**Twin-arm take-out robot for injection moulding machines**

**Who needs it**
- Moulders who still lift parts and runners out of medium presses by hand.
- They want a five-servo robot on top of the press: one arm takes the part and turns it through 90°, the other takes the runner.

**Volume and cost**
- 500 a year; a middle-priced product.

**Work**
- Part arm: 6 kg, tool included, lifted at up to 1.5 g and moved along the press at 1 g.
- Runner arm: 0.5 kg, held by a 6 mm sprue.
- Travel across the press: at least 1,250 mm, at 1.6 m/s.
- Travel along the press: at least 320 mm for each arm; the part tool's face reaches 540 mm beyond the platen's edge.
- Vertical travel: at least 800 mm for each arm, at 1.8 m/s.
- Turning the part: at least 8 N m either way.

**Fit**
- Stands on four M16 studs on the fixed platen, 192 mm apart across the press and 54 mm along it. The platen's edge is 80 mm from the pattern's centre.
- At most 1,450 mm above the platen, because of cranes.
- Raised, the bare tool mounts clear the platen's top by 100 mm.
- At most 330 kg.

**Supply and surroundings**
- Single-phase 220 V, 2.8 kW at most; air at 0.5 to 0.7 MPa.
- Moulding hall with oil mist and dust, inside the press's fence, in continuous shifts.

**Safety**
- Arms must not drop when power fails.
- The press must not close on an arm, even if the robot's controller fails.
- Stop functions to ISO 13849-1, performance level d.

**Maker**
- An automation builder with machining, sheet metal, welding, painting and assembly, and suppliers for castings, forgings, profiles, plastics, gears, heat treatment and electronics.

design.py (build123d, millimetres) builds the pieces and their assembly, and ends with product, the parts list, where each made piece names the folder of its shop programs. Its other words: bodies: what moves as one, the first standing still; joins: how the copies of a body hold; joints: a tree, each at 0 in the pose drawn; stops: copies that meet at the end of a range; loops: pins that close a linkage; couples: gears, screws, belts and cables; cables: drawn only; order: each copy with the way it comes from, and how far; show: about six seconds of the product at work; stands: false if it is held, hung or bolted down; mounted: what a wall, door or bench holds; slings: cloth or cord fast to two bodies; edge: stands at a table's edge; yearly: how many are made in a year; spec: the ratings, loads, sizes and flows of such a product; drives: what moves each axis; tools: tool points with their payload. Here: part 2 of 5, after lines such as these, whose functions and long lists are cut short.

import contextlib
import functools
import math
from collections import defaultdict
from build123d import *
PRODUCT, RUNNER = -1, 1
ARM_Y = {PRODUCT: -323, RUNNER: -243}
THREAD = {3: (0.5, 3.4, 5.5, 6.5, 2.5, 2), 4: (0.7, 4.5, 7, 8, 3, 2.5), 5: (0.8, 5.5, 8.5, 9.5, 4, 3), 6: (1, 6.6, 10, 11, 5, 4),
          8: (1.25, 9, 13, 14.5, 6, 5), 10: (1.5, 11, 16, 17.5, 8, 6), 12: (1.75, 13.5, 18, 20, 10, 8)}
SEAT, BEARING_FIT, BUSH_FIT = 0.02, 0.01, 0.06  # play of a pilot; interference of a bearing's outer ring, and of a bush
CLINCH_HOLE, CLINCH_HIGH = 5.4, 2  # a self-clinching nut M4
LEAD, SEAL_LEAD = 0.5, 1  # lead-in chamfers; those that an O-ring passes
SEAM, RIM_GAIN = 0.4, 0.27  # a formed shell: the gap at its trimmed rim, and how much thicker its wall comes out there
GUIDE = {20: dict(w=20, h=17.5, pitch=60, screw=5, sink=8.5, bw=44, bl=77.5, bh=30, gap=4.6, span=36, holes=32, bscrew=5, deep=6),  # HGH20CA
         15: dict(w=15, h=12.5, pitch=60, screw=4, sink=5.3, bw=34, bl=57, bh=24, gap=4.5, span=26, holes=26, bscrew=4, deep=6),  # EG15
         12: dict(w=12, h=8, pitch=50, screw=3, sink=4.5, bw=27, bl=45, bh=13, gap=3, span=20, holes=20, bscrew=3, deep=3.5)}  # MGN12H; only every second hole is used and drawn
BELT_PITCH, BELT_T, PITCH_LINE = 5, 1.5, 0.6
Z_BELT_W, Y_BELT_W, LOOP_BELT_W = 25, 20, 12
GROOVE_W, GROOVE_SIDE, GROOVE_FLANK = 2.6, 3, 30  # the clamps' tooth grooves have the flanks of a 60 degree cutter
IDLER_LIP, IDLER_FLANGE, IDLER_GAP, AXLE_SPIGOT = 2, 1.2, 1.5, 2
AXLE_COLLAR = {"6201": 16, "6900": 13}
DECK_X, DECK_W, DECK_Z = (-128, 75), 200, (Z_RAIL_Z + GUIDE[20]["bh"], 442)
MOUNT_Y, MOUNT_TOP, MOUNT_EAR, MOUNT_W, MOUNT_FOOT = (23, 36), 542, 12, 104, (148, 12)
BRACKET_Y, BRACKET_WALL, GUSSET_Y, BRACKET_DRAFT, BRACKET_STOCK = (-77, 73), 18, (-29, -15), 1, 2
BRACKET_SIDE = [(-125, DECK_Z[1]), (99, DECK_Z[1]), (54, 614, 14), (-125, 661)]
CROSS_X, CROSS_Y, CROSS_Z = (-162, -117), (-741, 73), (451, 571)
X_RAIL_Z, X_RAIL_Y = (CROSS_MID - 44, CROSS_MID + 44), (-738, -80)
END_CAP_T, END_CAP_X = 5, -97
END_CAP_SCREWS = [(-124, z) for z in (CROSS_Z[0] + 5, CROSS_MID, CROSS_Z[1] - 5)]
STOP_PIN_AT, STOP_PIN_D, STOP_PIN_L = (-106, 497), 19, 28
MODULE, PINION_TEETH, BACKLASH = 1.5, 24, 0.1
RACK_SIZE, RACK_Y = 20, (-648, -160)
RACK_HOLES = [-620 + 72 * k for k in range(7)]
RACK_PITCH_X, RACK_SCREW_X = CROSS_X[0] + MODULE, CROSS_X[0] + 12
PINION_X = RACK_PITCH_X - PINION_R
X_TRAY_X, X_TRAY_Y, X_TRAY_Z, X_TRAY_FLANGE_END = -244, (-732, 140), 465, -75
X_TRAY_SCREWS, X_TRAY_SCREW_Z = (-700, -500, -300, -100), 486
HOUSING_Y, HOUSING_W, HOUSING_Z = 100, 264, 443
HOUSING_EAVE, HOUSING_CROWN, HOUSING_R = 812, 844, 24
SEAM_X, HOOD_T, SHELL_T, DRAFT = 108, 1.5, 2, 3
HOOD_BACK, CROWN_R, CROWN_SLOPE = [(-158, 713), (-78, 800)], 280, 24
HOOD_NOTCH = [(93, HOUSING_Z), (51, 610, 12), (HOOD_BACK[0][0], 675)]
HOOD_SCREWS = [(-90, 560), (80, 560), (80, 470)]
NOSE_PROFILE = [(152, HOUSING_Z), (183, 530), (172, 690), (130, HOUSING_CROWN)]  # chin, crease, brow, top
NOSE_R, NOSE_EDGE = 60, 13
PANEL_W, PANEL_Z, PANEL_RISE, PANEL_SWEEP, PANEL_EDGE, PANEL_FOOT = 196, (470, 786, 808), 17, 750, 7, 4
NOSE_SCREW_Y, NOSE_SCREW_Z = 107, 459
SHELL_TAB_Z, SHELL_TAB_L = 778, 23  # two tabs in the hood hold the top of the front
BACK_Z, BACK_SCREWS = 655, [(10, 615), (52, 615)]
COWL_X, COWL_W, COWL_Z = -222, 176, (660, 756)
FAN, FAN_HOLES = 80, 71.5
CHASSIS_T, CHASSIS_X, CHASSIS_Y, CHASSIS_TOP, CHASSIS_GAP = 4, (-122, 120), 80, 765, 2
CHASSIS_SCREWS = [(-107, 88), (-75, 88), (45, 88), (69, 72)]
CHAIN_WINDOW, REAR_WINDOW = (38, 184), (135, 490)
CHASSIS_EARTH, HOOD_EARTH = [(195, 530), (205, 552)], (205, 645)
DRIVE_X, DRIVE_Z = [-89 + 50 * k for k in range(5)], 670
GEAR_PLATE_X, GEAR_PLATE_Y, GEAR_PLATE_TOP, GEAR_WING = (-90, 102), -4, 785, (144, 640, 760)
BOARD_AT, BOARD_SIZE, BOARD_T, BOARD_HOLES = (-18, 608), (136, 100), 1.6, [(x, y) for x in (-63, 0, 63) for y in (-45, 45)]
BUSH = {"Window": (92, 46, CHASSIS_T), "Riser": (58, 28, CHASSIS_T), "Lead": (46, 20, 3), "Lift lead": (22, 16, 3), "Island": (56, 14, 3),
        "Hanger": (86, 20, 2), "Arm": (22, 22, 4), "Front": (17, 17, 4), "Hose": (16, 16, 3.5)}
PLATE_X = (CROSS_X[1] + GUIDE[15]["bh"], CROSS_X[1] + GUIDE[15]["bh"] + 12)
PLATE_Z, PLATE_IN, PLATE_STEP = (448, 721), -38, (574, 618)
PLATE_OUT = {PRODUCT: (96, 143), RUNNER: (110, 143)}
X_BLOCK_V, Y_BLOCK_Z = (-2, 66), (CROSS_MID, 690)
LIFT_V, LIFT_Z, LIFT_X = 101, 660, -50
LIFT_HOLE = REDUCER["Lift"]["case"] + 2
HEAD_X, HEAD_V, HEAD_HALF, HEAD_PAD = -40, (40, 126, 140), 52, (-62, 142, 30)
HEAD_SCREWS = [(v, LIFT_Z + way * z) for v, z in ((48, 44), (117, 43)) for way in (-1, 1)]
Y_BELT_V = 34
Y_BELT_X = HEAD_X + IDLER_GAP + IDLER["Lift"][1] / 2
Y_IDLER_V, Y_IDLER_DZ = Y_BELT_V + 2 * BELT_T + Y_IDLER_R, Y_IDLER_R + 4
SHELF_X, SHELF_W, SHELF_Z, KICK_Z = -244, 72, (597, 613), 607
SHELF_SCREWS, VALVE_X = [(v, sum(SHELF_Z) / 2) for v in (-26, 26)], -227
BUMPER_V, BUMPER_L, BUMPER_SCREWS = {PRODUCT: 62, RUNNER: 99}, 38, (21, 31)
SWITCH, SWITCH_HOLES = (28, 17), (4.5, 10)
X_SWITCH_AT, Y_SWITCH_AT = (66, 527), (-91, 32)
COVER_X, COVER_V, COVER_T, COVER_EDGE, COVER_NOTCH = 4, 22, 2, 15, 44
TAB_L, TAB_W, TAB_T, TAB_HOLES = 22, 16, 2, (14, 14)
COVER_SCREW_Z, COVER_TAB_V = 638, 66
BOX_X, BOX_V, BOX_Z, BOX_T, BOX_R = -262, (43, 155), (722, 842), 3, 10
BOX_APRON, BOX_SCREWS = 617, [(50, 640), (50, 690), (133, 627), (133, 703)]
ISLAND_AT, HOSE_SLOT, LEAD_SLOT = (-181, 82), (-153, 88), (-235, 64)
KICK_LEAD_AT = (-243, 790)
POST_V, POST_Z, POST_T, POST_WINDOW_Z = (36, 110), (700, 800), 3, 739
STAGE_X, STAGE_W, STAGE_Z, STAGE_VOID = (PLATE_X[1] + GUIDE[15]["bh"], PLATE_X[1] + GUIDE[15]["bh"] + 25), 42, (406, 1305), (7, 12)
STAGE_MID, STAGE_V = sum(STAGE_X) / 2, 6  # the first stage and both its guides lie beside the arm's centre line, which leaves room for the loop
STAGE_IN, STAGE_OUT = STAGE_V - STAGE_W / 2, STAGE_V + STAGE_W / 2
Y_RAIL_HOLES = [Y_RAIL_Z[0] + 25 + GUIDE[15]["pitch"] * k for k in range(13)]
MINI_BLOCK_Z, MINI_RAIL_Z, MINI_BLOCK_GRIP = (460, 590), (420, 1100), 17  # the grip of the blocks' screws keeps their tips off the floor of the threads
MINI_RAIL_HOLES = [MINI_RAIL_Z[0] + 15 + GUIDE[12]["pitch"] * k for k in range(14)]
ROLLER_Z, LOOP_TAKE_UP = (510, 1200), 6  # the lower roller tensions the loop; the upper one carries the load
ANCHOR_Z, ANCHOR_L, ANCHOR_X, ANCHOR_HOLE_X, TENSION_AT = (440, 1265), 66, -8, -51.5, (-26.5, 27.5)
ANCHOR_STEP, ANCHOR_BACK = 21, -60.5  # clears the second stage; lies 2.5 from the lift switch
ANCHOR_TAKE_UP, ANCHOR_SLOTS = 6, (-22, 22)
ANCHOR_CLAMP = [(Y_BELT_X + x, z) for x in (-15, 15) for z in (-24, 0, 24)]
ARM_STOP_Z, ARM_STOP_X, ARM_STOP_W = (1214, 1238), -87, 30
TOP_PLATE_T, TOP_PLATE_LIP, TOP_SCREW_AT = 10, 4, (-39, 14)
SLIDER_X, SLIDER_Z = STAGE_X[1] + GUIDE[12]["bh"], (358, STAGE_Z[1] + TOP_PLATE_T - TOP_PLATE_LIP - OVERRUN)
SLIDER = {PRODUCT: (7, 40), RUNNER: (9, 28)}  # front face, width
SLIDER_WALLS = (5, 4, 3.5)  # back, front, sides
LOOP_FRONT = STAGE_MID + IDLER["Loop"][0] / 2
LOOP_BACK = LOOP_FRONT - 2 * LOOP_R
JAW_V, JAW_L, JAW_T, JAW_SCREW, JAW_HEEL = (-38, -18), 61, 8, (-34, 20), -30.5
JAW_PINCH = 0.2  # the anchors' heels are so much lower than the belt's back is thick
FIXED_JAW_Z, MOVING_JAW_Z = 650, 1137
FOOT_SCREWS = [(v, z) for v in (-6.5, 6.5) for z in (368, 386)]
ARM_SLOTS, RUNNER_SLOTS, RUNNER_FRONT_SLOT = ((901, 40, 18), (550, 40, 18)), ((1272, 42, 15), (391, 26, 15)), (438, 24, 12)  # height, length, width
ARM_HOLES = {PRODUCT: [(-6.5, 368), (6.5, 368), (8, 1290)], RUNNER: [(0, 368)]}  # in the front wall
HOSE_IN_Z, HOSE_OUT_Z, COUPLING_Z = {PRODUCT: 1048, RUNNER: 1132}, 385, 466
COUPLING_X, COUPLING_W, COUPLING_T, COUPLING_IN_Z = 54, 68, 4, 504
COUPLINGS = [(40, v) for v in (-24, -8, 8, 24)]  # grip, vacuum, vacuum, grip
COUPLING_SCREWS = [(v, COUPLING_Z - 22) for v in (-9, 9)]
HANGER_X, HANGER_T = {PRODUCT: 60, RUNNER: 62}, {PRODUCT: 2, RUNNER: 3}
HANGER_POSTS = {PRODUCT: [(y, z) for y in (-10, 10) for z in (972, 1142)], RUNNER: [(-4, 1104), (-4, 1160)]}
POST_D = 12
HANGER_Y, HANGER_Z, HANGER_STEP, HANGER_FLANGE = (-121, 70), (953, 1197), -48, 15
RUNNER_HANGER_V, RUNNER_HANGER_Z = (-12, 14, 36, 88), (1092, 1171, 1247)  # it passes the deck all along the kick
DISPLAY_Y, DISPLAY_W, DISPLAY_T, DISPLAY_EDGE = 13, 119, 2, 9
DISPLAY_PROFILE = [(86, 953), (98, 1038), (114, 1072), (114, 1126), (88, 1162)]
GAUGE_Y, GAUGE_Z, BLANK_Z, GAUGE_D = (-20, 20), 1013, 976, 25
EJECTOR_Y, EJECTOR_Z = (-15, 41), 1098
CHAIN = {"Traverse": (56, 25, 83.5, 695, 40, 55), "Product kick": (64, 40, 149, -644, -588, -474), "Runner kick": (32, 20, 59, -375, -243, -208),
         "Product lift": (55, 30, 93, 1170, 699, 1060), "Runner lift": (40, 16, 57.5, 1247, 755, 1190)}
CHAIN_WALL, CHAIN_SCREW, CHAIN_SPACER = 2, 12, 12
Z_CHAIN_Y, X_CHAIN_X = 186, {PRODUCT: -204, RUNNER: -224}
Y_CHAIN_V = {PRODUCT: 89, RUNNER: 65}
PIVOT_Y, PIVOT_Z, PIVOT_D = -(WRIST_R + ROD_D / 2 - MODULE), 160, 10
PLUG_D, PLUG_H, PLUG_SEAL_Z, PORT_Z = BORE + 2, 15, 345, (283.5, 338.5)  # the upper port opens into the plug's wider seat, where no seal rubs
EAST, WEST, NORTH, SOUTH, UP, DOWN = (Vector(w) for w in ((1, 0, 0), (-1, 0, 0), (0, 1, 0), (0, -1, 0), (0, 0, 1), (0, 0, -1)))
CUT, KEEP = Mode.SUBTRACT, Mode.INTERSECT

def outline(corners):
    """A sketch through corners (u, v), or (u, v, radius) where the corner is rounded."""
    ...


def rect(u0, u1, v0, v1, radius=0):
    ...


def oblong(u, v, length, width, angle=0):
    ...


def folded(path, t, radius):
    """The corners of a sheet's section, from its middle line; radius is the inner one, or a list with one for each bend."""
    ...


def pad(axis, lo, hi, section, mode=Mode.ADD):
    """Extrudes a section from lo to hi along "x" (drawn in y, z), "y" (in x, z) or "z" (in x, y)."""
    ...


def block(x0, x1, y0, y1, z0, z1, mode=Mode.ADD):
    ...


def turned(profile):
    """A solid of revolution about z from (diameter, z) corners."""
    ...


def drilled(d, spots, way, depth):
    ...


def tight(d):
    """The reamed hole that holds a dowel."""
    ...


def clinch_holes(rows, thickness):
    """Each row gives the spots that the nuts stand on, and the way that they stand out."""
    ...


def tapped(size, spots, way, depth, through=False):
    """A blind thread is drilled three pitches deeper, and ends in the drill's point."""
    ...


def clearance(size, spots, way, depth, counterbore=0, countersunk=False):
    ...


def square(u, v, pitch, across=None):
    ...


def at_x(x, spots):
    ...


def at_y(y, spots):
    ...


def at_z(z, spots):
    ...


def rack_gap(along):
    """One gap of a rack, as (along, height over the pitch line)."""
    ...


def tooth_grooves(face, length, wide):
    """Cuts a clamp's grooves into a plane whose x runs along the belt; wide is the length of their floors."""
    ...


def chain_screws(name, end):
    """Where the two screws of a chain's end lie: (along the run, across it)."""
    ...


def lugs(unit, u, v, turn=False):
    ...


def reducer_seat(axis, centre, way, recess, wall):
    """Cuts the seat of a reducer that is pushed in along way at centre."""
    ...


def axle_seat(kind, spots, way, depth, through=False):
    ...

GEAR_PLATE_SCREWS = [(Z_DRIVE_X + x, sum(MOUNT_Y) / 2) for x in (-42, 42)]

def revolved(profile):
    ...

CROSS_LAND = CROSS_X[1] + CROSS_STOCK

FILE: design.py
def make_cross_cap():
    face = CROSS_Y[0] - END_CAP_T
    with BuildPart() as part:
        pad("y", face, CROSS_Y[0], rect(CROSS_X[0], END_CAP_X, CROSS_Z[0] - 2, CROSS_Z[1] + 1, 4))
        clearance(5, at_y(face, [*END_CAP_SCREWS, STOP_PIN_AT]), NORTH, END_CAP_T, countersunk=True)
    return part.part


def make_stop_pin():
    d, length = STOP_PIN_D, STOP_PIN_L
    with BuildPart() as part:
        add(turned([(0, 0), (d - 2 * LEAD, 0), (d, LEAD), (d, length - 7), (d - 3, length - 3), (d - 9, length), (0, length)]))
        tapped(5, [(0, 0, 0)], UP, 13)
    return part.part


RACK_GAPS = [ARM_Y[PRODUCT] + k * MODULE * math.pi for k in range(-69, 36)]


def make_rack():
    z0, z1 = CROSS_Z[1], CROSS_Z[1] + RACK_SIZE
    with BuildPart() as part:
        block(CROSS_X[0], CROSS_X[0] + RACK_SIZE, *RACK_Y, z0, z1)
        pad("z", z0, z1, Sketch() + [outline([(RACK_PITCH_X - h, y) for y, h in rack_gap(gap)]) for gap in RACK_GAPS], CUT)
        clearance(5, [(RACK_SCREW_X, y, z1) for y in RACK_HOLES], DOWN, RACK_SIZE, 6)
    return part.part


X_TRAY_NUTS = [([(X_CHAIN_X[side] + x, y, X_TRAY_Z) for side, name in ((PRODUCT, "Product kick"), (RUNNER, "Runner kick")) for y, x in chain_screws(name, 0)], DOWN)]


def make_cross_tray():
    x0, floor = CROSS_X[0] - 1, X_TRAY_Z + 1
    with BuildPart() as part:
        pad("y", *X_TRAY_Y, folded([(x0, X_TRAY_SCREW_Z + 11), (x0, floor), (X_TRAY_X + 1, floor), (X_TRAY_X + 1, X_TRAY_Z + 17)], 2, 2))
        block(x0 - 6, x0 + 2, X_TRAY_FLANGE_END, X_TRAY_Y[1], X_TRAY_Z, CROSS_Z[1], CUT)
        clearance(5, [(CROSS_X[0], y, X_TRAY_SCREW_Z) for y in X_TRAY_SCREWS], WEST, 2)
        clinch_holes(X_TRAY_NUTS, 2)
    return part.part


# Control housing

def arch(half, bottom, eave, crown, radius):
    """Upright sides and a crowned top, about the housing's middle."""
    with BuildSketch() as sketch:
        with BuildLine():
            Polyline((HOUSING_Y - half, eave), (HOUSING_Y - half, bottom), (HOUSING_Y + half, bottom), (HOUSING_Y + half, eave))
            ThreePointArc((HOUSING_Y + half, eave), (HOUSING_Y, crown), (HOUSING_Y - half, eave))
        make_face()
        fillet(sketch.vertices(), radius)
    return sketch.sketch


def housing_section(inset):
    return arch(HOUSING_W / 2 - inset, HOUSING_Z - 60, HOUSING_EAVE - 0.62 * inset, HOUSING_CROWN - inset, HOUSING_R - inset)


HOUSING_NEAR, HOUSING_FAR = HOUSING_Y - HOUSING_W / 2, HOUSING_Y + HOUSING_W / 2


def make_hood():
    (x0, z0), (x1, z1), t, slope = *HOOD_BACK, HOOD_T, math.radians(CROWN_SLOPE)
    near, far = HOUSING_NEAR + t / 2, HOUSING_FAR - t / 2
    apex = HOUSING_CROWN - t - CROWN_R + (CROWN_R + t / 2) / math.cos(slope)
    eave = apex - (far - HOUSING_Y) * math.tan(slope)
    with BuildPart() as part:
        pad("x", x0, SEAM_X, folded([(near, HOUSING_Z), (near, eave), (HOUSING_Y, apex), (far, eave), (far, HOUSING_Z)], t, [HOUSING_R - t, CROWN_R, HOUSING_R - t]))
        pad("y", HOUSING_NEAR - 1, HOUSING_FAR + 1, [(x0, HOUSING_Z), (SEAM_X, HOUSING_Z), (SEAM_X, HOUSING_CROWN + 1), (x1, HOUSING_CROWN + 1), (x1, z1), (x0, z0, 15)], KEEP)
        pad("y", HOUSING_NEAR - 1, HOUSING_Y, [(x0, HOUSING_Z), *HOOD_NOTCH], CUT)
        pad("y", HOUSING_Y, HOUSING_FAR + 1, [(x0, HOUSING_Z), (CHASSIS_X[0] - 4, HOUSING_Z), (CHASSIS_X[0] - 4, BACK_Z - 50), (x0, BACK_Z - 5)], CUT)
        clearance(4, at_y(HOUSING_FAR, HOOD_SCREWS), SOUTH, HOOD_T)
    return part.part


BACK_X = HOOD_BACK[0][0] + 3
BACK_SLOPE = Vector(HOOD_BACK[1]) - Vector(HOOD_BACK[0])
BACK_KNEE = HOOD_BACK[0][1] - 2
BACK_NUTS = [(at_x(CROSS_X[1] - HOOD_T, [HOOD_EARTH]), WEST)]


def make_hood_back():
    t, half, wall = HOOD_T, HOUSING_W / 2 - HOOD_T, CROSS_X[1] - HOOD_T / 2
    slope = Plane((BACK_X, HOUSING_Y, BACK_KNEE), x_dir=SOUTH, z_dir=(-BACK_SLOPE.Y, 0, BACK_SLOPE.X))
    along = lambda z: (z - BACK_KNEE) * BACK_SLOPE.length / BACK_SLOPE.Y
    eave, crown = along(HOUSING_EAVE - 4), along(HOUSING_CROWN - 3)
    with BuildSketch() as ears:  # the top edge follows the hood's crown
        with BuildLine():
            Polyline((half, eave - 20), (half + 1, eave - 20), (half + 1, crown + 30), (-half - 1, crown + 30), (-half - 1, eave - 20), (-half, eave - 20), (10 - half, eave + 2))
            ThreePointArc((10 - half, eave + 2), (0, crown), (half - 10, eave + 2))
            Line((half - 10, eave + 2), (half, eave - 20))
        make_face()
    tip, opening = Vector(BACK_X, BACK_KNEE) + BACK_SLOPE.normalized() * (crown + 5), FAN / 2 + 2
    with BuildPart() as part:
        pad("y", HOUSING_Y - half, HOUSING_Y + half, folded([(tip.X, tip.Y), (BACK_X, BACK_KNEE), (BACK_X, BACK_Z + 7), (wall, BACK_Z + 7), (wall, 600)], t, [10, 2, 2]))
        extrude(slope * ears.sketch, t, both=True, mode=CUT)
        block(wall - 5, wall + 1, HOUSING_NEAR, GUSSET_Y[1] + 6, 590, BACK_Z + 10, CUT)
        block(BACK_X - t, BACK_X + 6, HOUSING_Y - opening, HOUSING_Y + opening, COWL_MID - opening + 1, BACK_KNEE + 6, CUT)  # the fan goes in here
        extrude(slope * outline(rect(-opening, opening, 4, along(COWL_MID + opening))), t, both=True, mode=CUT)
        clearance(5, at_x(CROSS_X[1], BACK_SCREWS), WEST, t)
        clinch_holes(BACK_NUTS, t)
    return part.part


COWL_MID = sum(COWL_Z) / 2
FAN_SCREWS = square(HOUSING_Y, COWL_MID, FAN_HOLES)


def make_fan_cowl():
    t, y0, y1, (z0, z1) = HOOD_T, HOUSING_Y - COWL_W / 2, HOUSING_Y + COWL_W / 2, COWL_Z
    face, run = BACK_X - t / 2, BACK_SLOPE.X / BACK_SLOPE.Y
    reach = lambda z: BACK_X + (z - BACK_KNEE) * run - t / 2 * math.hypot(1, run)
    gap = 2 * t + 0.5
    with BuildPart() as part:
        pad("y", y0 + gap, y1 - gap, folded([(reach(z1 - t), z1 - t / 2), (COWL_X + t / 2, z1 - t / 2), (COWL_X + t / 2, z0 + t / 2), (face, z0 + t / 2)], t, t))
        pad("z", z0 + gap, z1 - gap, folded([(face, y0 + t / 2), (COWL_X + t / 2, y0 + t / 2), (COWL_X + t / 2, y1 - t / 2), (face, y1 - t / 2)], t, t))
        for y in (y0, y1 - t):
            pad("y", y, y + t, [(COWL_X + 2 * t, z1 - gap), (COWL_X + 8, z1 - gap), (COWL_X + 10, z1), (reach(z1), z1), (face, BACK_KNEE + 0.3), (face, z0 + gap), (COWL_X + 2 * t, z0 + gap)])
        for k in range(-3, 4):
            pad("x", COWL_X, COWL_X + t, oblong(HOUSING_Y, COWL_MID + 9 * k, 62, 5), CUT)
        clearance(4, at_x(COWL_X, FAN_SCREWS), EAST, t)
    return part.part


def nose_profile(shift):
    """The housing's front seen from the side, moved forward by shift: a chin, a crease, and a long curve back to the crown."""
    chin, crease, brow, top = (Vector(x + shift, z) for x, z in NOSE_PROFILE)
    low = chin + (chin - crease) * 0.8
    with BuildSketch() as sketch:
        with BuildLine():
            Polyline(top + (-4, 10), (SEAM_X - 40, top.Y + 10), (SEAM_X - 40, low.Y), low, crease)
            ThreePointArc(crease, brow, top + (-4, 10))
        make_face()
        fillet(sketch.vertices().sort_by_distance(crease)[0], NOSE_R + shift)
    return sketch.sketch


@functools.cache
def nose_body(inset, start=SEAM_X):
    """The housing's front as a solid, inset from its outer skin, with its raised panel."""
    lean, end = math.tan(math.radians(DRAFT)), NOSE_PROFILE[1][0] + PANEL_RISE + 5
    with BuildPart() as panel:
        loft([Plane.YZ.offset(x) * arch(PANEL_W / 2 - d, PANEL_Z[0] + d, PANEL_Z[1] - 0.62 * d, PANEL_Z[2] - d, 26 - d) for x, d in ((SEAM_X + 8, inset - 8), (end, inset + 6))], ruled=True)
        centre = (NOSE_PROFILE[1][0] - PANEL_SWEEP, HOUSING_Y, 0)
        add(Solid.revolve((Plane.XZ.offset(-HOUSING_Y) * nose_profile(PANEL_RISE - inset)).face().rotate(Axis(centre, UP), -15), 30, Axis(centre, UP)), mode=KEEP)
        fillet(front_edges(panel.part, SEAM_X + 8), PANEL_EDGE - inset)
    with BuildPart() as part:
        loft([Plane.YZ.offset(x) * housing_section(inset + (x - SEAM_X) * lean) for x in (start, end)], ruled=True)
        pad("y", HOUSING_NEAR - 9, HOUSING_FAR + 9, nose_profile(-inset), KEEP)
        fillet([e for e in front_edges(part.part, start) if e.center().Z > HOUSING_Z - 30], NOSE_EDGE - inset)
        add(panel.part)
        fillet(part.edges(Select.NEW), PANEL_FOOT + inset)
    return part.part


def front_edges(solid, back):
    """The edges between the faces that look along +x and the walls round them."""
    front = [f for f in solid.faces() if f.normal_at().X > 0.7]
    edges = [e for f in front for e in f.edges()]
    return [e for e in edges if sum(e.is_same(o) for o in edges) == 1 and e.center().X > back + 0.1]


CHIN = (Vector(NOSE_PROFILE[1][0], 0, NOSE_PROFILE[1][1]) - Vector(NOSE_PROFILE[0][0], 0, NOSE_PROFILE[0][1])).normalized()
CHIN_OUT = NORTH.cross(CHIN)
NOSE_SCREWS = [Vector(NOSE_PROFILE[0][0], HOUSING_Y + way * NOSE_SCREW_Y, HOUSING_Z) + CHIN * ((NOSE_SCREW_Z - HOUSING_Z) / CHIN.Z) for way in (-1, 1)]


SHELL_TABS = [(Vector(SEAM_X, HOUSING_Y + way * (HOUSING_W / 2 - SHELL_T), SHELL_TAB_Z), NORTH * way) for way in (-1, 1)]
SHELL_TAB_NUTS = [([(TAB_HOLES[1], -TAB_T, 0)], SOUTH)]


def make_shell_tab():
    """It lies in the front's leaning wall, which looks along +y, and reaches back from the seam at x = 0 until it meets the hood."""
    with BuildPart() as part:
        pad("y", -TAB_T, 0, rect((HOOD_T - SHELL_T) / math.sin(math.radians(DRAFT)), SHELL_TAB_L, -TAB_W / 2, TAB_W / 2, 1))
        clinch_holes(SHELL_TAB_NUTS, TAB_T)
    return part.part


def make_housing_front():
    with BuildPart() as part:
        add(nose_body(0))
        add(nose_body(SHELL_T, SEAM_X - 2), mode=CUT)
        block(SEAM_X + SEAM, 300, -100, 300, HOUSING_Z, 900, KEEP)
        clearance(4, NOSE_SCREWS, -CHIN_OUT, SHELL_T + 1)
        for root, out in SHELL_TABS:
            spot, way = tab_screw(root, out, SHELL_T + 1)
            clearance(4, [spot], way, SHELL_T + 2)
    return part.part


FAR_WALL = HOUSING_FAR - HOOD_T - CLINCH_HIGH - CHASSIS_T
CHASSIS_NUTS = [(at_y(FAR_WALL + CHASSIS_T, HOOD_SCREWS), NORTH)]  # the hood bears on them, clear of the tips of the drives' screws
FLOOR = DECK_Z[1] + CHASSIS_T
SUPPLY_AT, FILTER_AT = (122, 100), (-90, 168)
RESISTOR_AT, RESISTOR_LEAD = (154, 581), (112, 544)  # outside, on the rear wall; the fan's intake above it may still draw in some of its heat


def make_chassis():
    """Floor, far wall and rear wall of the control housing, with two lips for its front. They follow the covers so closely that no finger passes."""
    t, (x0, x1), mid = CHASSIS_T, CHASSIS_X, DECK_Z[1] + CHASSIS_T / 2
    lip = NOSE_SCREWS[0] - CHIN_OUT * (SHELL_T + t / 2)
    root, tip = lip - CHIN * ((lip.Z - mid) / CHIN.Z), lip + CHIN * 9
    near, far, edge = HOUSING_Y - NOSE_SCREW_Y - 7, HOUSING_Y + NOSE_SCREW_Y + 7, root.X - 9
    side, toe, ear = HOUSING_W / 2 - SHELL_T - 2 * CHASSIS_GAP, BRACKET_SIDE[1][0] + CHASSIS_GAP, HOUSING_FAR - HOOD_T - CHASSIS_GAP
    with BuildPart() as part:
        pad("z", DECK_Z[1], FLOOR, [(x0 + 6, CHASSIS_Y), (60, CHASSIS_Y, 4), (60, 56), (64, 50), (64, GUSSET_Y[1] + CHASSIS_GAP), (toe, GUSSET_Y[1] + CHASSIS_GAP), (toe, HOUSING_Y - side), (edge, HOUSING_Y - side),
                                    (edge, HOUSING_Y + side), (x1 + t, HOUSING_Y + side), (x1 + t, FAR_WALL - 6), (x0 + 6, FAR_WALL - 6)])
        pad("x", x0 + 6, x1, folded([(FAR_WALL - 20, mid), (FAR_WALL + t / 2, mid), (FAR_WALL + t / 2, CHASSIS_TOP)], t, t))
        block(x0, x0 + 18, FAR_WALL, FAR_WALL + t, 596, CHASSIS_TOP, CUT)
        pad("y", CHASSIS_Y, FAR_WALL - 6, folded([(x0 + 20, mid), (x0 - t / 2, mid), (x0 - t / 2, 598)], t, t))
        block(x0 - t, x0, FAR_WALL - 6, ear, FLOOR + t + 1, 598)
        drilled(BUSH["Arm"][0], [(x0, *RESISTOR_LEAD)], WEST, t)
        for y in (near, far - 14):
            pad("y", y, y + 14, folded([(edge - 10, mid), (root.X, mid), (tip.X, tip.Z)], t, t))
        pad("z", DECK_Z[1], FLOOR, oblong(*CHAIN_WINDOW, *BUSH["Riser"][:2], 90), CUT)
        pad("x", x0 - t, x0, oblong(*REAR_WINDOW, *BUSH["Window"][:2]), CUT)
        for k in range(5):  # air outlet
            pad("z", DECK_Z[1], FLOOR, oblong(72 + 7 * k, 130, 50, 4, 90), CUT)
        clearance(6, at_z(FLOOR, CHASSIS_SCREWS), DOWN, t)
        tapped(4, at_z(FLOOR, lugs("Power supply", *SUPPLY_AT) + lugs("Mains filter", *FILTER_AT) + [(x, Z_CHAIN_Y + y) for x, y in chain_screws("Traverse", 1)]), DOWN, t, through=True)
        tapped(4, at_y(FAR_WALL, [p for x in DRIVE_X for p in lugs("Servo drive", x, DRIVE_Z)]), NORTH, t, through=True)
        clinch_holes(CHASSIS_NUTS, t)
        tapped(4, at_x(x0, CHASSIS_EARTH + lugs("Braking resistor", *RESISTOR_AT, True)), WEST, t, through=True)
        tapped(4, NOSE_SCREWS, -CHIN_OUT, SHELL_T + t, through=True)
    return part.part


GEAR = {"Motion controller": (-20, 722), "Contactor": (76, 730), "Circuit breaker": (76, 612), "Safety relay": (122, 700)}
BOARD_POSTS = [(BOARD_AT[0] + x, BOARD_AT[1] + z) for x, z in BOARD_HOLES]
GEAR_NUTS = [(at_y(GEAR_PLATE_Y, [p for unit, spot in GEAR.items() for p in lugs(unit, *spot)]), SOUTH)]


def make_gear_plate():
    y, (x0, x1) = GEAR_PLATE_Y, GEAR_PLATE_X
    with BuildPart() as part:
        pad("x", x0, x1, folded([(MOUNT_Y[1] + 4, MOUNT_TOP + 1), (y + 1, MOUNT_TOP + 1), (y + 1, GEAR_PLATE_TOP)], 2, 2))
        pad("y", y, y + 2, rect(x1 - 10, *GEAR_WING, 4))
        pad("y", y, y + 2, [(x0, GEAR_PLATE_TOP - 20), (x0 + 20, GEAR_PLATE_TOP), (x0, GEAR_PLATE_TOP)], CUT)  # clears the hood's back
        clearance(5, at_z(MOUNT_TOP, GEAR_PLATE_SCREWS), UP, 2)
        clinch_holes(GEAR_NUTS, 2)
        drilled(4.2, at_y(y, BOARD_POSTS), NORTH, 2)
    return part.part


def make_relay_board():
    with BuildPart() as part:
        pad("z", 0, BOARD_T, rect(-BOARD_SIZE[0] / 2, BOARD_SIZE[0] / 2, -BOARD_SIZE[1] / 2, BOARD_SIZE[1] / 2))
        drilled(3.2, at_z(0, BOARD_HOLES), UP, BOARD_T)
    return part.part


# Arm carriages: drawn with v along +y, and mirrored for the product arm

def handed(side):
    if side == PRODUCT:
        mirror(about=Plane.XZ, mode=Mode.REPLACE)


X_BLOCK_SCREWS = [p for v in X_BLOCK_V for z in X_RAIL_Z for p in square(v, z, GUIDE[15]["holes"])]
Y_BLOCK_SCREWS = [p for z in Y_BLOCK_Z for p in square(STAGE_V, z, GUIDE[15]["holes"])]
Y_IDLERS = [(Y_IDLER_V, LIFT_Z + way * Y_IDLER_DZ) for way in (-1, 1)]
JAW_SCREWS = [(JAW_SCREW[0], way * JAW_SCREW[1]) for way in (-1, 0, 1)]
X_SWITCH_SCREWS = [(X_SWITCH_AT[0] + SWITCH_HOLES[0], X_SWITCH_AT[1] + way * SWITCH_HOLES[1] / 2) for way in (-1, 1)]
Y_SWITCH_SCREWS = [(Y_SWITCH_AT[0] + SWITCH_HOLES[0], Y_SWITCH_AT[1] + way * SWITCH_HOLES[1] / 2) for way in (-1, 1)]
POST_SCREWS = [(Y_CHAIN_V[PRODUCT] + v, z) for z, v in chain_screws("Product lift", 0)]
PLATE_T = PLATE_X[1] - PLATE_X[0]


def plate_corners(side, inner, grow=0):
    low, high = (v + grow for v in PLATE_OUT[side])
    z0, z1, r = PLATE_Z[0] - grow, PLATE_Z[1] + grow, 19 + grow
    return [(inner, z0, r * (inner < -50) or 3), (low, z0, r), (low, PLATE_STEP[0] - 0.4 * grow, 24 - grow), (high, PLATE_STEP[1] - 0.4 * grow, r + 5), (high, z1, r), (inner, z1, r * (inner < -50) or 3)]


# Where a cover is screwed to its tab and to the lift head, as (0, v, z), and which way its wall looks there
COVER_TAB, COVER_SIDE = (Vector(0, COVER_TAB_V, PLATE_Z[0]), DOWN), (Vector(0, PLATE_OUT[PRODUCT][1], COVER_SCREW_Z), NORTH)


def tab_screw(root, out, wall):
    """Where a tab's screw meets the outside of a formed wall that leans in from root, and the way it is driven."""
    lean = math.radians(DRAFT)
    normal, along = out * math.cos(lean) + EAST * math.sin(lean), EAST * math.cos(lean) - out * math.sin(lean)
    return root + along * TAB_HOLES[1] + normal * wall, -normal


def carriage_plate(side):
    back, front = PLATE_X
    with BuildPart() as part:
        pad("x", back, front, [(v, z, min(r, 8)) if z == PLATE_Z[0] else (v, z, r) for v, z, r in plate_corners(side, PLATE_IN)])
        drilled(LIFT_HOLE, [(front, LIFT_V, LIFT_Z)], WEST, PLATE_T)
        clearance(4, at_x(front, X_BLOCK_SCREWS), WEST, PLATE_T, 5)
        clearance(4, at_x(back, Y_BLOCK_SCREWS), EAST, PLATE_T, 5)
        clearance(6, at_x(front, SHELF_SCREWS), WEST, PLATE_T, 6.5)
        clearance(4, [(back, v, FIXED_JAW_Z + z) for v, z in JAW_SCREWS], EAST, PLATE_T)
        tapped(6, at_x(front, HEAD_SCREWS), WEST, PLATE_T, through=True)
        tapped(4, at_x(front, POST_SCREWS + BOX_SCREWS + [(BUMPER_V[side] - v, STOP_PIN_AT[1]) for v in BUMPER_SCREWS]), WEST, PLATE_T, through=True)
        tapped(4, [(front, COVER_TAB_V, PLATE_Z[0] + TAB_HOLES[0])], WEST, PLATE_T, through=True)
        tapped(3, at_x(front, X_SWITCH_SCREWS), WEST, PLATE_T, through=True)
        tapped(3, at_z(PLATE_Z[0], Y_SWITCH_SCREWS), UP, 9)
        handed(side)
    return part.part


def make_product_plate():
    return carriage_plate(PRODUCT)


def make_runner_plate():
    return carriage_plate(RUNNER)

def make_lift_head():
    """Holds the lift reducer and both idlers, and the cover on a pad; z is measured from the reducer's axis."""
    (v0, v1, v2), half, back, (top, face, reach) = HEAD_V, HEAD_HALF, PLATE_X[1], HEAD_PAD
    side = lambda v: [(v0, -half, 6), (v1, -half, 10), (v, -reach, 6), (v, reach, 6), (v1, half, 10), (v0, half, 6)]
    with BuildPart() as part:
        pad("x", back, top, side(face))
        pad("x", top, HEAD_X, side(v2))
        reducer_seat("Lift", (back, LIFT_V, 0), EAST, LIFT_X - back, HEAD_X - LIFT_X)
        axle_seat("Lift", [(HEAD_X, v, z - LIFT_Z) for v, z in Y_IDLERS], WEST, 17)
        clearance(6, [(HEAD_X, v, z - LIFT_Z) for v, z in HEAD_SCREWS], WEST, HEAD_X - back, HEAD_X - back - 25)
        for turn in (-1, 1):
            spot, way = tab_screw(Vector(back, COVER_SIDE[0].Y, turn * (COVER_SCREW_Z - LIFT_Z)), NORTH, 0)
            tapped(4, [spot], way, 8)
    return part.part


def make_kick_shelf():
    (z0, z1), half = SHELF_Z, SHELF_W / 2
    with BuildPart() as part:
        pad("z", z0, z1, [(SHELF_X, -half, 8), (PLATE_X[0], -half), (PLATE_X[0], half), (SHELF_X, half, 8)])
        reducer_seat("Kick", (PINION_X, 0, z1), DOWN, z1 - KICK_Z, KICK_Z - z0)
        tapped(6, at_x(PLATE_X[0], SHELF_SCREWS), WEST, 17)
        tapped(4, at_z(z1, lugs("Gripper valve", VALVE_X, 0) + CHAIN_SPACER_SCREWS), DOWN, z1 - z0, through=True)
    return part.part


CHAIN_SPACER_SCREWS = [(X_CHAIN_X[RUNNER] + x, y - ARM_Y[RUNNER]) for y, x in chain_screws("Runner kick", 1)]


def make_chain_spacer():
    """Hangs the runner's chain low enough to pass under the other shelf."""
    x, half, end = X_CHAIN_X[RUNNER], CHAIN["Runner kick"][0] / 2, CHAIN["Runner kick"][-1] - ARM_Y[RUNNER]
    with BuildPart() as part:
        pad("z", SHELF_Z[0] - CHAIN_SPACER, SHELF_Z[0], rect(x - half, x + half, end - 2 * CHAIN_SCREW, end, 2))
        clearance(4, at_z(SHELF_Z[0], CHAIN_SPACER_SCREWS), DOWN, CHAIN_SPACER)
    return part.part


def make_bumper_block():
    """Carries a carriage's buffer, whose face lies at y = 0."""
    x0, x1 = CROSS_LAND + 2, PLATE_X[0]
    with BuildPart() as part:
        pad("x", x0, x1, rect(-BUMPER_L, 0, -10, 10, 2))
        clearance(4, [(x0, -v, 0) for v in BUMPER_SCREWS], EAST, x1 - x0, 4)
        tapped(6, [(STOP_PIN_AT[0], 0, 0)], SOUTH, 10)
    return part.part


TAB_NUTS = [([spot], way) for spot, way in [tab_screw(Vector(), NORTH, -TAB_T)]]


def make_cover_tab():
    """An angle that leans with a formed wall; the wall's root lies at the origin, and looks along +y."""
    t, lean = TAB_T, math.radians(DRAFT)
    corner = (t / 2, -t / 2 / math.cos(lean) - t / 2 * math.tan(lean))
    with BuildPart() as part:
        pad("z", -TAB_W / 2, TAB_W / 2, folded([(t / 2, -TAB_L + 2), corner, (corner[0] + TAB_L * math.cos(lean), corner[1] - TAB_L * math.sin(lean))], t, t))
        clearance(4, [(0, -TAB_HOLES[0], 0)], EAST, t)
        clinch_holes(TAB_NUTS, t)
    return part.part


def cover_body(side, inset, start=PLATE_X[1]):
    lean = math.tan(math.radians(DRAFT))
    with BuildPart() as part:
        loft([Plane.YZ.offset(x) * outline(plate_corners(side, COVER_V - 75, COVER_T - inset - (x - PLATE_X[1]) * lean)) for x in (start, COVER_X - inset)], ruled=True)
        fillet(part.edges().group_by(Axis.X)[-1], COVER_EDGE - inset)
    return part.part


def carriage_cover(side):
    with BuildPart() as part:
        add(cover_body(side, 0))
        add(cover_body(side, COVER_T, PLATE_X[1] - 2), mode=CUT)
        block(PLATE_X[1] + SEAM, 20, COVER_V, 200, 400, 800, KEEP)
        pad("z", 400, 800, [(-100, 0), (ANCHOR_X + 2, 0), (ANCHOR_X + 2, COVER_NOTCH), (-100, COVER_NOTCH)], CUT)  # the belt passes here
        for root, out in (COVER_TAB, COVER_SIDE):
            spot, way = tab_screw(root + EAST * PLATE_X[1], out, COVER_T + 1)
            clearance(4, [spot], way, COVER_T + 2)
        handed(side)
    return part.part


def make_product_cover():
    return carriage_cover(PRODUCT)


def make_runner_cover():
    return carriage_cover(RUNNER)


BOX_FRONT = PLATE_X[0] - BOX_T
LID_SCREWS = [(v, BOX_Z[0] + 16) for v in (BOX_V[0] + 22, BOX_V[1] - 22)]
LIFT_CHAIN_GAP = (Y_CHAIN_V[PRODUCT] - 30, Y_CHAIN_V[PRODUCT] + 30)
BOX_NUTS = [(at_x(BOX_X + 2 * BOX_T, LID_SCREWS), EAST),
            (at_z(BOX_Z[0], lugs("Valve island", *ISLAND_AT, True) + [(X_CHAIN_X[PRODUCT] + x, ARM_Y[PRODUCT] - y) for y, x in chain_screws("Product kick", 1)]), DOWN)]


def make_junction_box():
    t, (v0, v1), (z0, z1), back = BOX_T, BOX_V, BOX_Z, BOX_X + BOX_T
    wide = CHAIN["Product kick"][0] / 2 + 1
    with BuildPart() as part:
        pad("z", z0, z1, folded([(BOX_FRONT + t / 2, v0), (BOX_FRONT + t / 2, v1 - t / 2), (back, v1 - t / 2)], t, t))
        pad("y", v0, v1, [(back, z0), (0, z0), (0, z1), (back, z1, BOX_R)], KEEP)
        pad("x", BOX_FRONT, PLATE_X[0], [(v0, BOX_APRON, 4), (v1 - 5, BOX_APRON, 4), (v1 - 5, z0 + 5), (v0, z0 + 5)])
        block(BOX_FRONT, PLATE_X[0], *LIFT_CHAIN_GAP, z0, z1, CUT)
        block(X_CHAIN_X[PRODUCT] - wide, X_CHAIN_X[PRODUCT] + wide, v1 - t, v1, z0, z0 + 47, CUT)
        drilled(LIFT_HOLE, [(BOX_FRONT, LIFT_V, LIFT_Z)], EAST, t)
        clearance(4, at_x(BOX_FRONT, BOX_SCREWS + POST_SCREWS), EAST, t)
        handed(PRODUCT)
    return part.part


def make_box_floor():
    """The junction box's floor and its inner side."""
    t, (v0, v1), (z0, z1), back, edge = BOX_T, BOX_V, BOX_Z, BOX_X + BOX_T, BOX_FRONT - 34
    wide, x = CHAIN["Product kick"][0] / 2, X_CHAIN_X[PRODUCT]
    with BuildPart() as part:
        pad("y", v0 + 3 * t, v1 - t, folded([(edge, z0 + t / 2), (back + t / 2, z0 + t / 2), (back + t / 2, z0 + 26)], t, t))
        pad("x", back + 3 * t, edge, folded([(v0 + 20, z0 + t / 2), (v0 + t / 2, z0 + t / 2), (v0 + t / 2, z0 + 20)], t, t))
        pad("y", v0, v0 + t, [(back, z0 + 10), (back + 3 * t, z0 + 10), (back + 3 * t, z0 + 2 * t), (edge, z0 + 2 * t), (edge, z0 + 10), (BOX_FRONT, z0 + 10), (BOX_FRONT, z1), (back, z1, BOX_R)])
        pad("y", v0, v0 + t, oblong(*KICK_LEAD_AT, *BUSH["Lead"][:2], 90), CUT)  # to the kick motor
        pad("z", z0, z0 + t, [(x - wide, v1 - 10), (x + wide, v1 - 10), (x + wide, v1 + 30, 4), (x - wide, v1 + 30, 4)])
        clinch_holes(BOX_NUTS, t)
        pad("z", z0, z0 + t, oblong(*LEAD_SLOT, *BUSH["Lift lead"][:2]), CUT)  # to the lift motor
        pad("z", z0, z0 + t, oblong(*HOSE_SLOT, *BUSH["Island"][:2], 90), CUT)  # to the lift chain
        handed(PRODUCT)
    return part.part


def make_box_lid():
    t, (v0, v1), (z0, z1) = BOX_T, BOX_V, BOX_Z
    with BuildPart() as part:
        pad("y", v0, v1, folded([(BOX_X + t / 2, z0), (BOX_X + t / 2, z1 + t / 2), (PLATE_X[0], z1 + t / 2)], t, BOX_R))
        pad("z", z1, z1 + t, rect(BOX_FRONT - 33, 0, *LIFT_CHAIN_GAP, 2), CUT)
        clearance(4, at_x(BOX_X, LID_SCREWS), EAST, t)
        handed(PRODUCT)
    return part.part


POST_NUTS = [([(PLATE_X[0] - POST_T, Y_CHAIN_V[RUNNER] + v, z) for z, v in chain_screws("Runner lift", 0)], WEST)]


def make_chain_post():
    """Carries the fixed end of the runner arm's chain, on two posts."""
    back = PLATE_X[0] - POST_T
    with BuildPart() as part:
        pad("x", back, PLATE_X[0], rect(*POST_V, *POST_Z, 5))
        pad("x", back, PLATE_X[0], oblong(Y_CHAIN_V[RUNNER], POST_WINDOW_Z, *BUSH["Lead"][:2]), CUT)
        clearance(4, at_x(back, POST_SCREWS), EAST, POST_T)
        clinch_holes(POST_NUTS, POST_T)
    return part.part


# Telescopic arms

STAGE_SECTION = rect(*STAGE_X, -STAGE_W / 2, STAGE_W / 2, 1)
STAGE_CAVITY = rect(STAGE_MID - STAGE_VOID[0] / 2, STAGE_MID + STAGE_VOID[0] / 2, -STAGE_VOID[1] / 2, STAGE_VOID[1] / 2, 2)
MINI_BLOCK_SCREWS = [p for z in MINI_BLOCK_Z for p in square(0, z, GUIDE[12]["holes"])]
# The belt draws the lower anchor against the ends of its slots; the upper one hangs on its jack screw.
ANCHOR_SCREW_Z = {z: [z - shift + slot for slot in ANCHOR_SLOTS] for z, shift in zip(ANCHOR_Z, (ANCHOR_TAKE_UP / 2, 0))}
ARM_STOP_SCREWS = [(v, ARM_STOP_Z[0] + 7) for v in (-10.5, 10.5)]
ARM_STOPS = [Location(), Pos(0, 0, ARM_STOP_Z[1] + STAGE_Z[0]) * Rot(180, 0, 0)]  # the lower one lies upside down
TOP_SCREWS = [(TOP_SCREW_AT[0], way * TOP_SCREW_AT[1]) for way in (-1, 1)]


def make_first_stage():
    """Drilled alike on both sides, so that it serves either arm."""
    (back, front), half, (low, high) = STAGE_X, STAGE_W / 2, ROLLER_Z
    seat, hole = AXLE_COLLAR["6900"], THREAD[6][1]
    with BuildPart() as part:
        pad("z", *STAGE_Z, STAGE_SECTION)
        pad("z", *STAGE_Z, STAGE_CAVITY, CUT)
        tapped(4, [(back, 0, z) for z in Y_RAIL_HOLES], EAST, 10, through=True)
        clearance(3, at_x(back, MINI_BLOCK_SCREWS), EAST, front - back, front - back - MINI_BLOCK_GRIP)
        tapped(4, [(stop * Pos(spot)).position for stop in ARM_STOPS for spot in at_x(back, ARM_STOP_SCREWS)], EAST, 12)
        tapped(4, at_z(STAGE_Z[1], TOP_SCREWS), DOWN, 12)
        clearance(6, [(STAGE_MID, -half, high)], NORTH, STAGE_W)
        pad("y", -half, half, oblong(STAGE_MID, low, hole + LOOP_TAKE_UP, hole, 90), CUT)
        for way in (NORTH, SOUTH):
            face = -way.Y * half
            drilled(seat, [(STAGE_MID, face, high)], way, AXLE_SPIGOT)
            pad("y", face, face + way.Y * AXLE_SPIGOT, oblong(STAGE_MID, low, seat + LOOP_TAKE_UP, seat, 90), CUT)
            tapped(5, [(ANCHOR_HOLE_X, face, z) for pair in ANCHOR_SCREW_Z.values() for z in pair], way, 11)
    return part.part


def make_top_plate():
    z0, z1, (x0, _), x1 = STAGE_Z[1], STAGE_Z[1] + TOP_PLATE_T, STAGE_X, SLIDER[PRODUCT][0]
    half = [(x0, 27.5, 3), (-20, 27.5, 3), (-12, 24, 8), (x1, 24, 3)]
    with BuildPart() as part:
        pad("z", z0, z1, half + [(x, -v, r) for x, v, r in half[::-1]])
        block(SLIDER_X - 1.5, x1, -30, 30, z0, z1 - TOP_PLATE_LIP, CUT)
        clearance(4, at_z(z1, TOP_SCREWS), DOWN, TOP_PLATE_T, 4.5)
        clearance(5, [(TENSION_AT[0], way * (TENSION_AT[1] - STAGE_V), z1) for way in (-1, 1)], DOWN, TOP_PLATE_T, 5.5)
    return part.part


def make_arm_stop():
    half = ARM_STOP_W / 2
    with BuildPart() as part:
        pad("z", *ARM_STOP_Z, [(STAGE_X[0], -half), (STAGE_X[0], half), (-69, half), (-69, 6.2, 3.2), (ARM_STOP_X - 8, 6.2, 3), (ARM_STOP_X - 8, -6.2, 3), (-69, -6.2, 3.2), (-69, -half)])
        clearance(4, at_x(-74, ARM_STOP_SCREWS), EAST, 20, 7)
        tapped(6, [(ARM_STOP_X, 0, ARM_STOP_Z[0])], UP, 12)
    return part.part


ANCHOR_FACE = Plane((Y_BELT_X, Y_BELT_V, 0), x_dir=UP, z_dir=NORTH)


def make_belt_anchor():
    """Holds one end of a lift belt; slots and a jack screw tension it."""
    half, step = ANCHOR_L / 2, STAGE_X[1] + 0.5
    with BuildPart() as part:
        pad("z", -half, half, [(ANCHOR_BACK, STAGE_OUT), (step, STAGE_OUT), (step, ANCHOR_STEP), (ANCHOR_X, ANCHOR_STEP), (ANCHOR_X, Y_BELT_V), (ANCHOR_BACK, Y_BELT_V)])
        tooth_grooves(ANCHOR_FACE, ANCHOR_L, Y_BELT_W + GROOVE_SIDE)
        for way, slot in zip((-1, 1), ANCHOR_SLOTS):
            pad("y", STAGE_OUT, Y_BELT_V, oblong(ANCHOR_HOLE_X, slot, THREAD[5][1] + ANCHOR_TAKE_UP, THREAD[5][1], 90), CUT)
            tapped(5, [(*TENSION_AT, way * half)], Vector(0, 0, -way), 14)
        tapped(4, at_y(Y_BELT_V, ANCHOR_CLAMP), SOUTH, Y_BELT_V - ANCHOR_STEP, through=True)
    return part.part


def make_belt_plate():
    v0 = Y_BELT_V + BELT_T
    with BuildPart() as part:
        pad("y", v0, v0 + 4, rect(Y_BELT_X - 19, Y_BELT_X + 19, -ANCHOR_L / 2, ANCHOR_L / 2, 2))
        clearance(4, at_y(v0, ANCHOR_CLAMP), NORTH, 4)
    return part.part


JAW_GROOVE = 18
JAW_FACE = Plane((0, JAW_HEEL - 0.3 + JAW_GROOVE / 2, 0), x_dir=UP, z_dir=EAST)


def make_loop_jaw():
    """Grips the doubling belt from inside; its toothed face lies at x = 0 and looks along +x."""
    with BuildPart() as part:
        block(-JAW_T, 0, *JAW_V, -JAW_L / 2, JAW_L / 2)
        tooth_grooves(JAW_FACE, JAW_L, JAW_GROOVE)
        tapped(4, at_x(0, JAW_SCREWS), WEST, JAW_T, through=True)
    return part.part


def make_fixed_anchor():
    x0, x1, heel = PLATE_X[1], LOOP_BACK - BELT_T, LOOP_BACK - JAW_PINCH
    with BuildPart() as part:
        pad("x", x0, heel, rect(*JAW_V, -JAW_L / 2, JAW_L / 2, 1))
        block(x1, heel, JAW_HEEL, JAW_V[1], -JAW_L / 2, JAW_L / 2, CUT)
        clearance(4, at_x(heel, JAW_SCREWS), WEST, heel - x0)
    return part.part


MOVING_ANCHOR_SCREWS, MOVING_ANCHOR_DOWELS, ANCHOR_DOWEL_D = [(0, z) for z in (-12, 0, 12)], [(0, z) for z in (-24, 24)], 6
STAGE_DOWELS = [(v, MOVING_JAW_Z + z) for v, z in MOVING_ANCHOR_DOWELS]
STAGE_SLOT = (8, ANCHOR_DOWEL_D + 2 * SEAT)  # in a second stage, the lower dowel enters a round hole and the upper one an upright slot


def make_moving_anchor():
    """The second stage hangs on its lower dowel, and the upper one keeps it from turning."""
    heel, x0, x1 = LOOP_FRONT + JAW_PINCH, LOOP_FRONT + BELT_T, SLIDER_X
    with BuildPart() as part:
        pad("x", heel, x1, rect(JAW_V[0], 10, -JAW_L / 2, JAW_L / 2, 1))
        block(heel, x0, JAW_HEEL, 10, -JAW_L / 2, JAW_L / 2, CUT)
        clearance(4, at_x(x1, JAW_SCREWS), WEST, x1 - heel)
        clearance(4, at_x(x0, MOVING_ANCHOR_SCREWS), EAST, x1 - x0, 4.5)
        drilled(tight(ANCHOR_DOWEL_D), at_x(x0, MOVING_ANCHOR_DOWELS), EAST, x1 - x0)
    return part.part


def slider_section(side):
    (front, width), (back_wall, front_wall, wall) = SLIDER[side], SLIDER_WALLS
    return rect(SLIDER_X, front, -width / 2, width / 2, 2), rect(SLIDER_X + back_wall, front - front_wall, wall - width / 2, width / 2 - wall, 1.5)


def slider_middle(side):
    return (SLIDER_X + SLIDER_WALLS[0] + SLIDER[side][0] - SLIDER_WALLS[1]) / 2


def second_stage(side):
    """The tool's hoses and sensor lead run down inside it."""
    (front, width), (back_wall, front_wall, wall) = SLIDER[side], SLIDER_WALLS
    outer, inner = slider_section(side)
    middle = slider_middle(side)
    with BuildPart() as part:
        pad("z", *SLIDER_Z, outer)
        pad("z", *SLIDER_Z, inner, CUT)
        tapped(3, [(SLIDER_X, side * STAGE_V, z) for z in MINI_RAIL_HOLES], EAST, back_wall, through=True)
        tapped(4, [(SLIDER_X, v, MOVING_JAW_Z + z) for v, z in MOVING_ANCHOR_SCREWS], EAST, back_wall, through=True)
        drilled(ANCHOR_DOWEL_D, at_x(SLIDER_X, STAGE_DOWELS[:1]), EAST, back_wall)
        pad("x", SLIDER_X, SLIDER_X + back_wall, oblong(*STAGE_DOWELS[1], *STAGE_SLOT, 90), CUT)
        drilled(5.5, at_x(front, ARM_HOLES[side]), WEST, front_wall)
        tapped(5, at_x(SLIDER_X, FOOT_SCREWS), EAST, back_wall, through=True)
        tapped(4, at_x(front, HANGER_POSTS[side] + COUPLING_SCREWS * (side == PRODUCT)), WEST, front_wall, through=True)
        drilled(BUSH["Hose"][0], [(middle, width / 2, HOSE_OUT_Z)], SOUTH, wall + 1.5)
        if side == PRODUCT:
            drilled(BUSH["Arm"][0], [(front, 0, z) for z in (HOSE_IN_Z[side], COUPLING_IN_Z)], WEST, front_wall)
            for slot in ARM_SLOTS:
                pad("x", front - front_wall, front, oblong(0, *slot, 90), CUT)
        else:
            drilled(BUSH["Front"][0], [(front, 0, HOSE_IN_Z[side])], WEST, front_wall)
            pad("x", front - front_wall, front, oblong(0, *RUNNER_FRONT_SLOT, 90), CUT)
            for slot in RUNNER_SLOTS:
                pad("y", -width / 2, wall - width / 2, oblong(middle, *slot, 90), CUT)
    return part.part


def make_product_stage():
    return second_stage(PRODUCT)


def make_runner_stage():
    return second_stage(RUNNER)


def post_profile(length):
    return [(4.5, 0), (POST_D - 2 * LEAD, 0), (POST_D, LEAD), (POST_D, length - LEAD), (POST_D - 2 * LEAD, length), (4.5, length)]


def make_long_post():
    return revolved(post_profile(HANGER_X[PRODUCT] - SLIDER[PRODUCT][0]))


def make_short_post():
    return revolved(post_profile(HANGER_X[RUNNER] - 2 * CHAIN["Runner lift"][2] - PLATE_X[0]))


DISPLAY_X = HANGER_X[PRODUCT] + HANGER_T[PRODUCT]
DISPLAY_Z = (DISPLAY_PROFILE[0][1], DISPLAY_PROFILE[-1][1])
DISPLAY_TABS = [(Vector(DISPLAY_X, DISPLAY_Y + DISPLAY_W / 2 - DISPLAY_T, z), NORTH) for z in (1012, 1130)]
HANGER_NUTS = {PRODUCT: [([(DISPLAY_X, across - Y_CHAIN_V[PRODUCT], z) for z, across in chain_screws("Product lift", 1)], EAST),
                         (at_x(HANGER_X[PRODUCT], [p for y in EJECTOR_Y for p in lugs("Vacuum generator", y, EJECTOR_Z)] + [(root.Y - TAB_HOLES[0], root.Z) for root, _ in DISPLAY_TABS]), WEST)],
               RUNNER: [([(HANGER_X[RUNNER] + HANGER_T[RUNNER], Y_CHAIN_V[RUNNER] + across, z) for z, across in chain_screws("Runner lift", 1)], EAST)]}


def make_product_hanger():
    t, x, (y0, y1), (z0, z1) = HANGER_T[PRODUCT], HANGER_X[PRODUCT], HANGER_Y, HANGER_Z
    with BuildPart() as part:
        pad("z", z0, z1, folded([(HANGER_FLANGE, y0 + t / 2), (x + t / 2, y0 + t / 2), (x + t / 2, y1)], t, t))
        block(x, x + t, HANGER_STEP, y1, DISPLAY_Z[1] - 3, z1, CUT)
        pad("y", y0, y0 + t, [(HANGER_FLANGE, z0), (x - 6, z0), (HANGER_FLANGE, z0 + 11)], CUT)
        pad("y", y0, y0 + t, [(HANGER_FLANGE, z1), (HANGER_FLANGE, z1 - 9), (HANGER_FLANGE + 9, z1)], CUT)
        pad("y", y0, y0 + t, [(27, 976, 2), (50, 970, 2), (50, 1027, 2), (27, 1027, 2)], CUT)
        drilled(20, [(34, y0, z) for z in (1086, 1125, 1164)], NORTH, t)
        pad("x", x, x + t, rect(HANGER_STEP - 14, HANGER_STEP - 2, 967, 1025, 2), CUT)
        pad("x", x, x + t, oblong(DISPLAY_Y, HOSE_IN_Z[PRODUCT], *BUSH["Hanger"][:2]), CUT)  # hoses to and from the box
        drilled(5, [(x, y, z) for y in (-95, -70) for z in (1157, 1174)], EAST, t)
        clearance(4, at_x(x, HANGER_POSTS[PRODUCT]), EAST, t)
        clinch_holes(HANGER_NUTS[PRODUCT], t)
    return part.part


def make_runner_hanger():
    """A Z on the arm's front face; the gripper's lines pass between its two feet."""
    t, x, front, (v0, v1, v2, v3), (z0, z1, z2) = HANGER_T[RUNNER], HANGER_X[RUNNER], SLIDER[RUNNER][0], RUNNER_HANGER_V, RUNNER_HANGER_Z
    with BuildPart() as part:
        pad("z", z0, z1, folded([(front + t / 2, v0), (front + t / 2, v1 - t / 2), (x + t / 2, v1 - t / 2), (x + t / 2, v3)], t, t))
        pad("x", x, x + t, [(v2, z1), (v3, z1), (v3, z2, 2), (v2, z2, 2)])
        pad("y", v0, v1, rect(0, x - 14, HOSE_IN_Z[RUNNER] - 15, HOSE_IN_Z[RUNNER] + 15, 4), CUT)
        clearance(4, at_x(front, HANGER_POSTS[RUNNER]), EAST, t)
        drilled(5, at_x(x, [(70, 1240), (70, 1220), (53, 1132), (73, 1140), (73, 1124)]), EAST, t)
        clinch_holes(HANGER_NUTS[RUNNER], t)
    return part.part


def display_body(inset, start=DISPLAY_X):
    lean, end = math.tan(math.radians(DRAFT)), max(x for x, _ in DISPLAY_PROFILE) + 2
    first, *middle, last = [Vector(p) for p in DISPLAY_PROFILE]
    line = [first + (first - middle[0]) * 0.2, *middle, last + (last - middle[-1]) * 0.3]
    front = folded([(p.X, p.Y) for p in line], 2 * inset, 0)[:len(line)] if inset else [(p.X, p.Y) for p in line]
    profile = [(start - 5, front[0][1]), *[(c[0], c[1], r) for c, r in zip(front, (0, 14 + inset, 14 - inset, 14 - inset, 0))], (start - 5, front[-1][1])]
    with BuildPart() as part:
        loft([Plane.YZ.offset(x) * outline(rect(DISPLAY_Y - DISPLAY_W / 2 + d, DISPLAY_Y + DISPLAY_W / 2 - d, DISPLAY_Z[0] + d, DISPLAY_Z[1] - d, 14 - d))
              for x in (start, end) for d in [inset + (x - DISPLAY_X) * lean]], ruled=True)
        pad("y", -100, 100, profile, KEEP)
        fillet(front_edges(part.part, start), DISPLAY_EDGE - inset)
    return part.part


FACET = (Vector(DISPLAY_PROFILE[1][0], 0, DISPLAY_PROFILE[1][1]) - Vector(DISPLAY_PROFILE[0][0], 0, DISPLAY_PROFILE[0][1])).normalized()
FACET_OUT = NORTH.cross(FACET)


def on_facet(z):
    return [Vector(DISPLAY_PROFILE[0][0], DISPLAY_Y + y, DISPLAY_Z[0]) + FACET * ((z - DISPLAY_Z[0]) / FACET.Z) for y in GAUGE_Y]


def make_display_box():
    with BuildPart() as part:
        add(display_body(0))
        add(display_body(DISPLAY_T, DISPLAY_X - 2), mode=CUT)
        block(DISPLAY_X + SEAM, 200, -100, 100, 900, 1200, KEEP)
        drilled(GAUGE_D, on_facet(GAUGE_Z), -FACET_OUT, DISPLAY_T + 1)
        drilled(18, on_facet(BLANK_Z), -FACET_OUT, DISPLAY_T + 1)
        for root, out in DISPLAY_TABS:
            spot, way = tab_screw(root, out, DISPLAY_T + 1)
            clearance(4, [spot], way, DISPLAY_T + 2)
    return part.part


def make_coupling_plate():
    t, x = COUPLING_T, SLIDER[PRODUCT][0]
    with BuildPart() as part:
        pad("y", -COUPLING_W / 2, COUPLING_W / 2, folded([(x + t / 2, COUPLING_Z - 30), (x + t / 2, COUPLING_Z + t / 2), (COUPLING_X, COUPLING_Z + t / 2)], t, t))
        for way in (-1, 1):
            block(x, x + t, way * 16, way * COUPLING_W, COUPLING_Z - 30, COUPLING_Z - 14, CUT)
        clearance(4, at_x(x, COUPLING_SCREWS), EAST, t)
        drilled(8.4, at_z(COUPLING_Z, COUPLINGS), UP, t)
    return part.part


# Flip wrist

PIVOT = (PIVOT_Y, PIVOT_Z)
PLUG_HEAD = (PLUG_D + 3, 2)
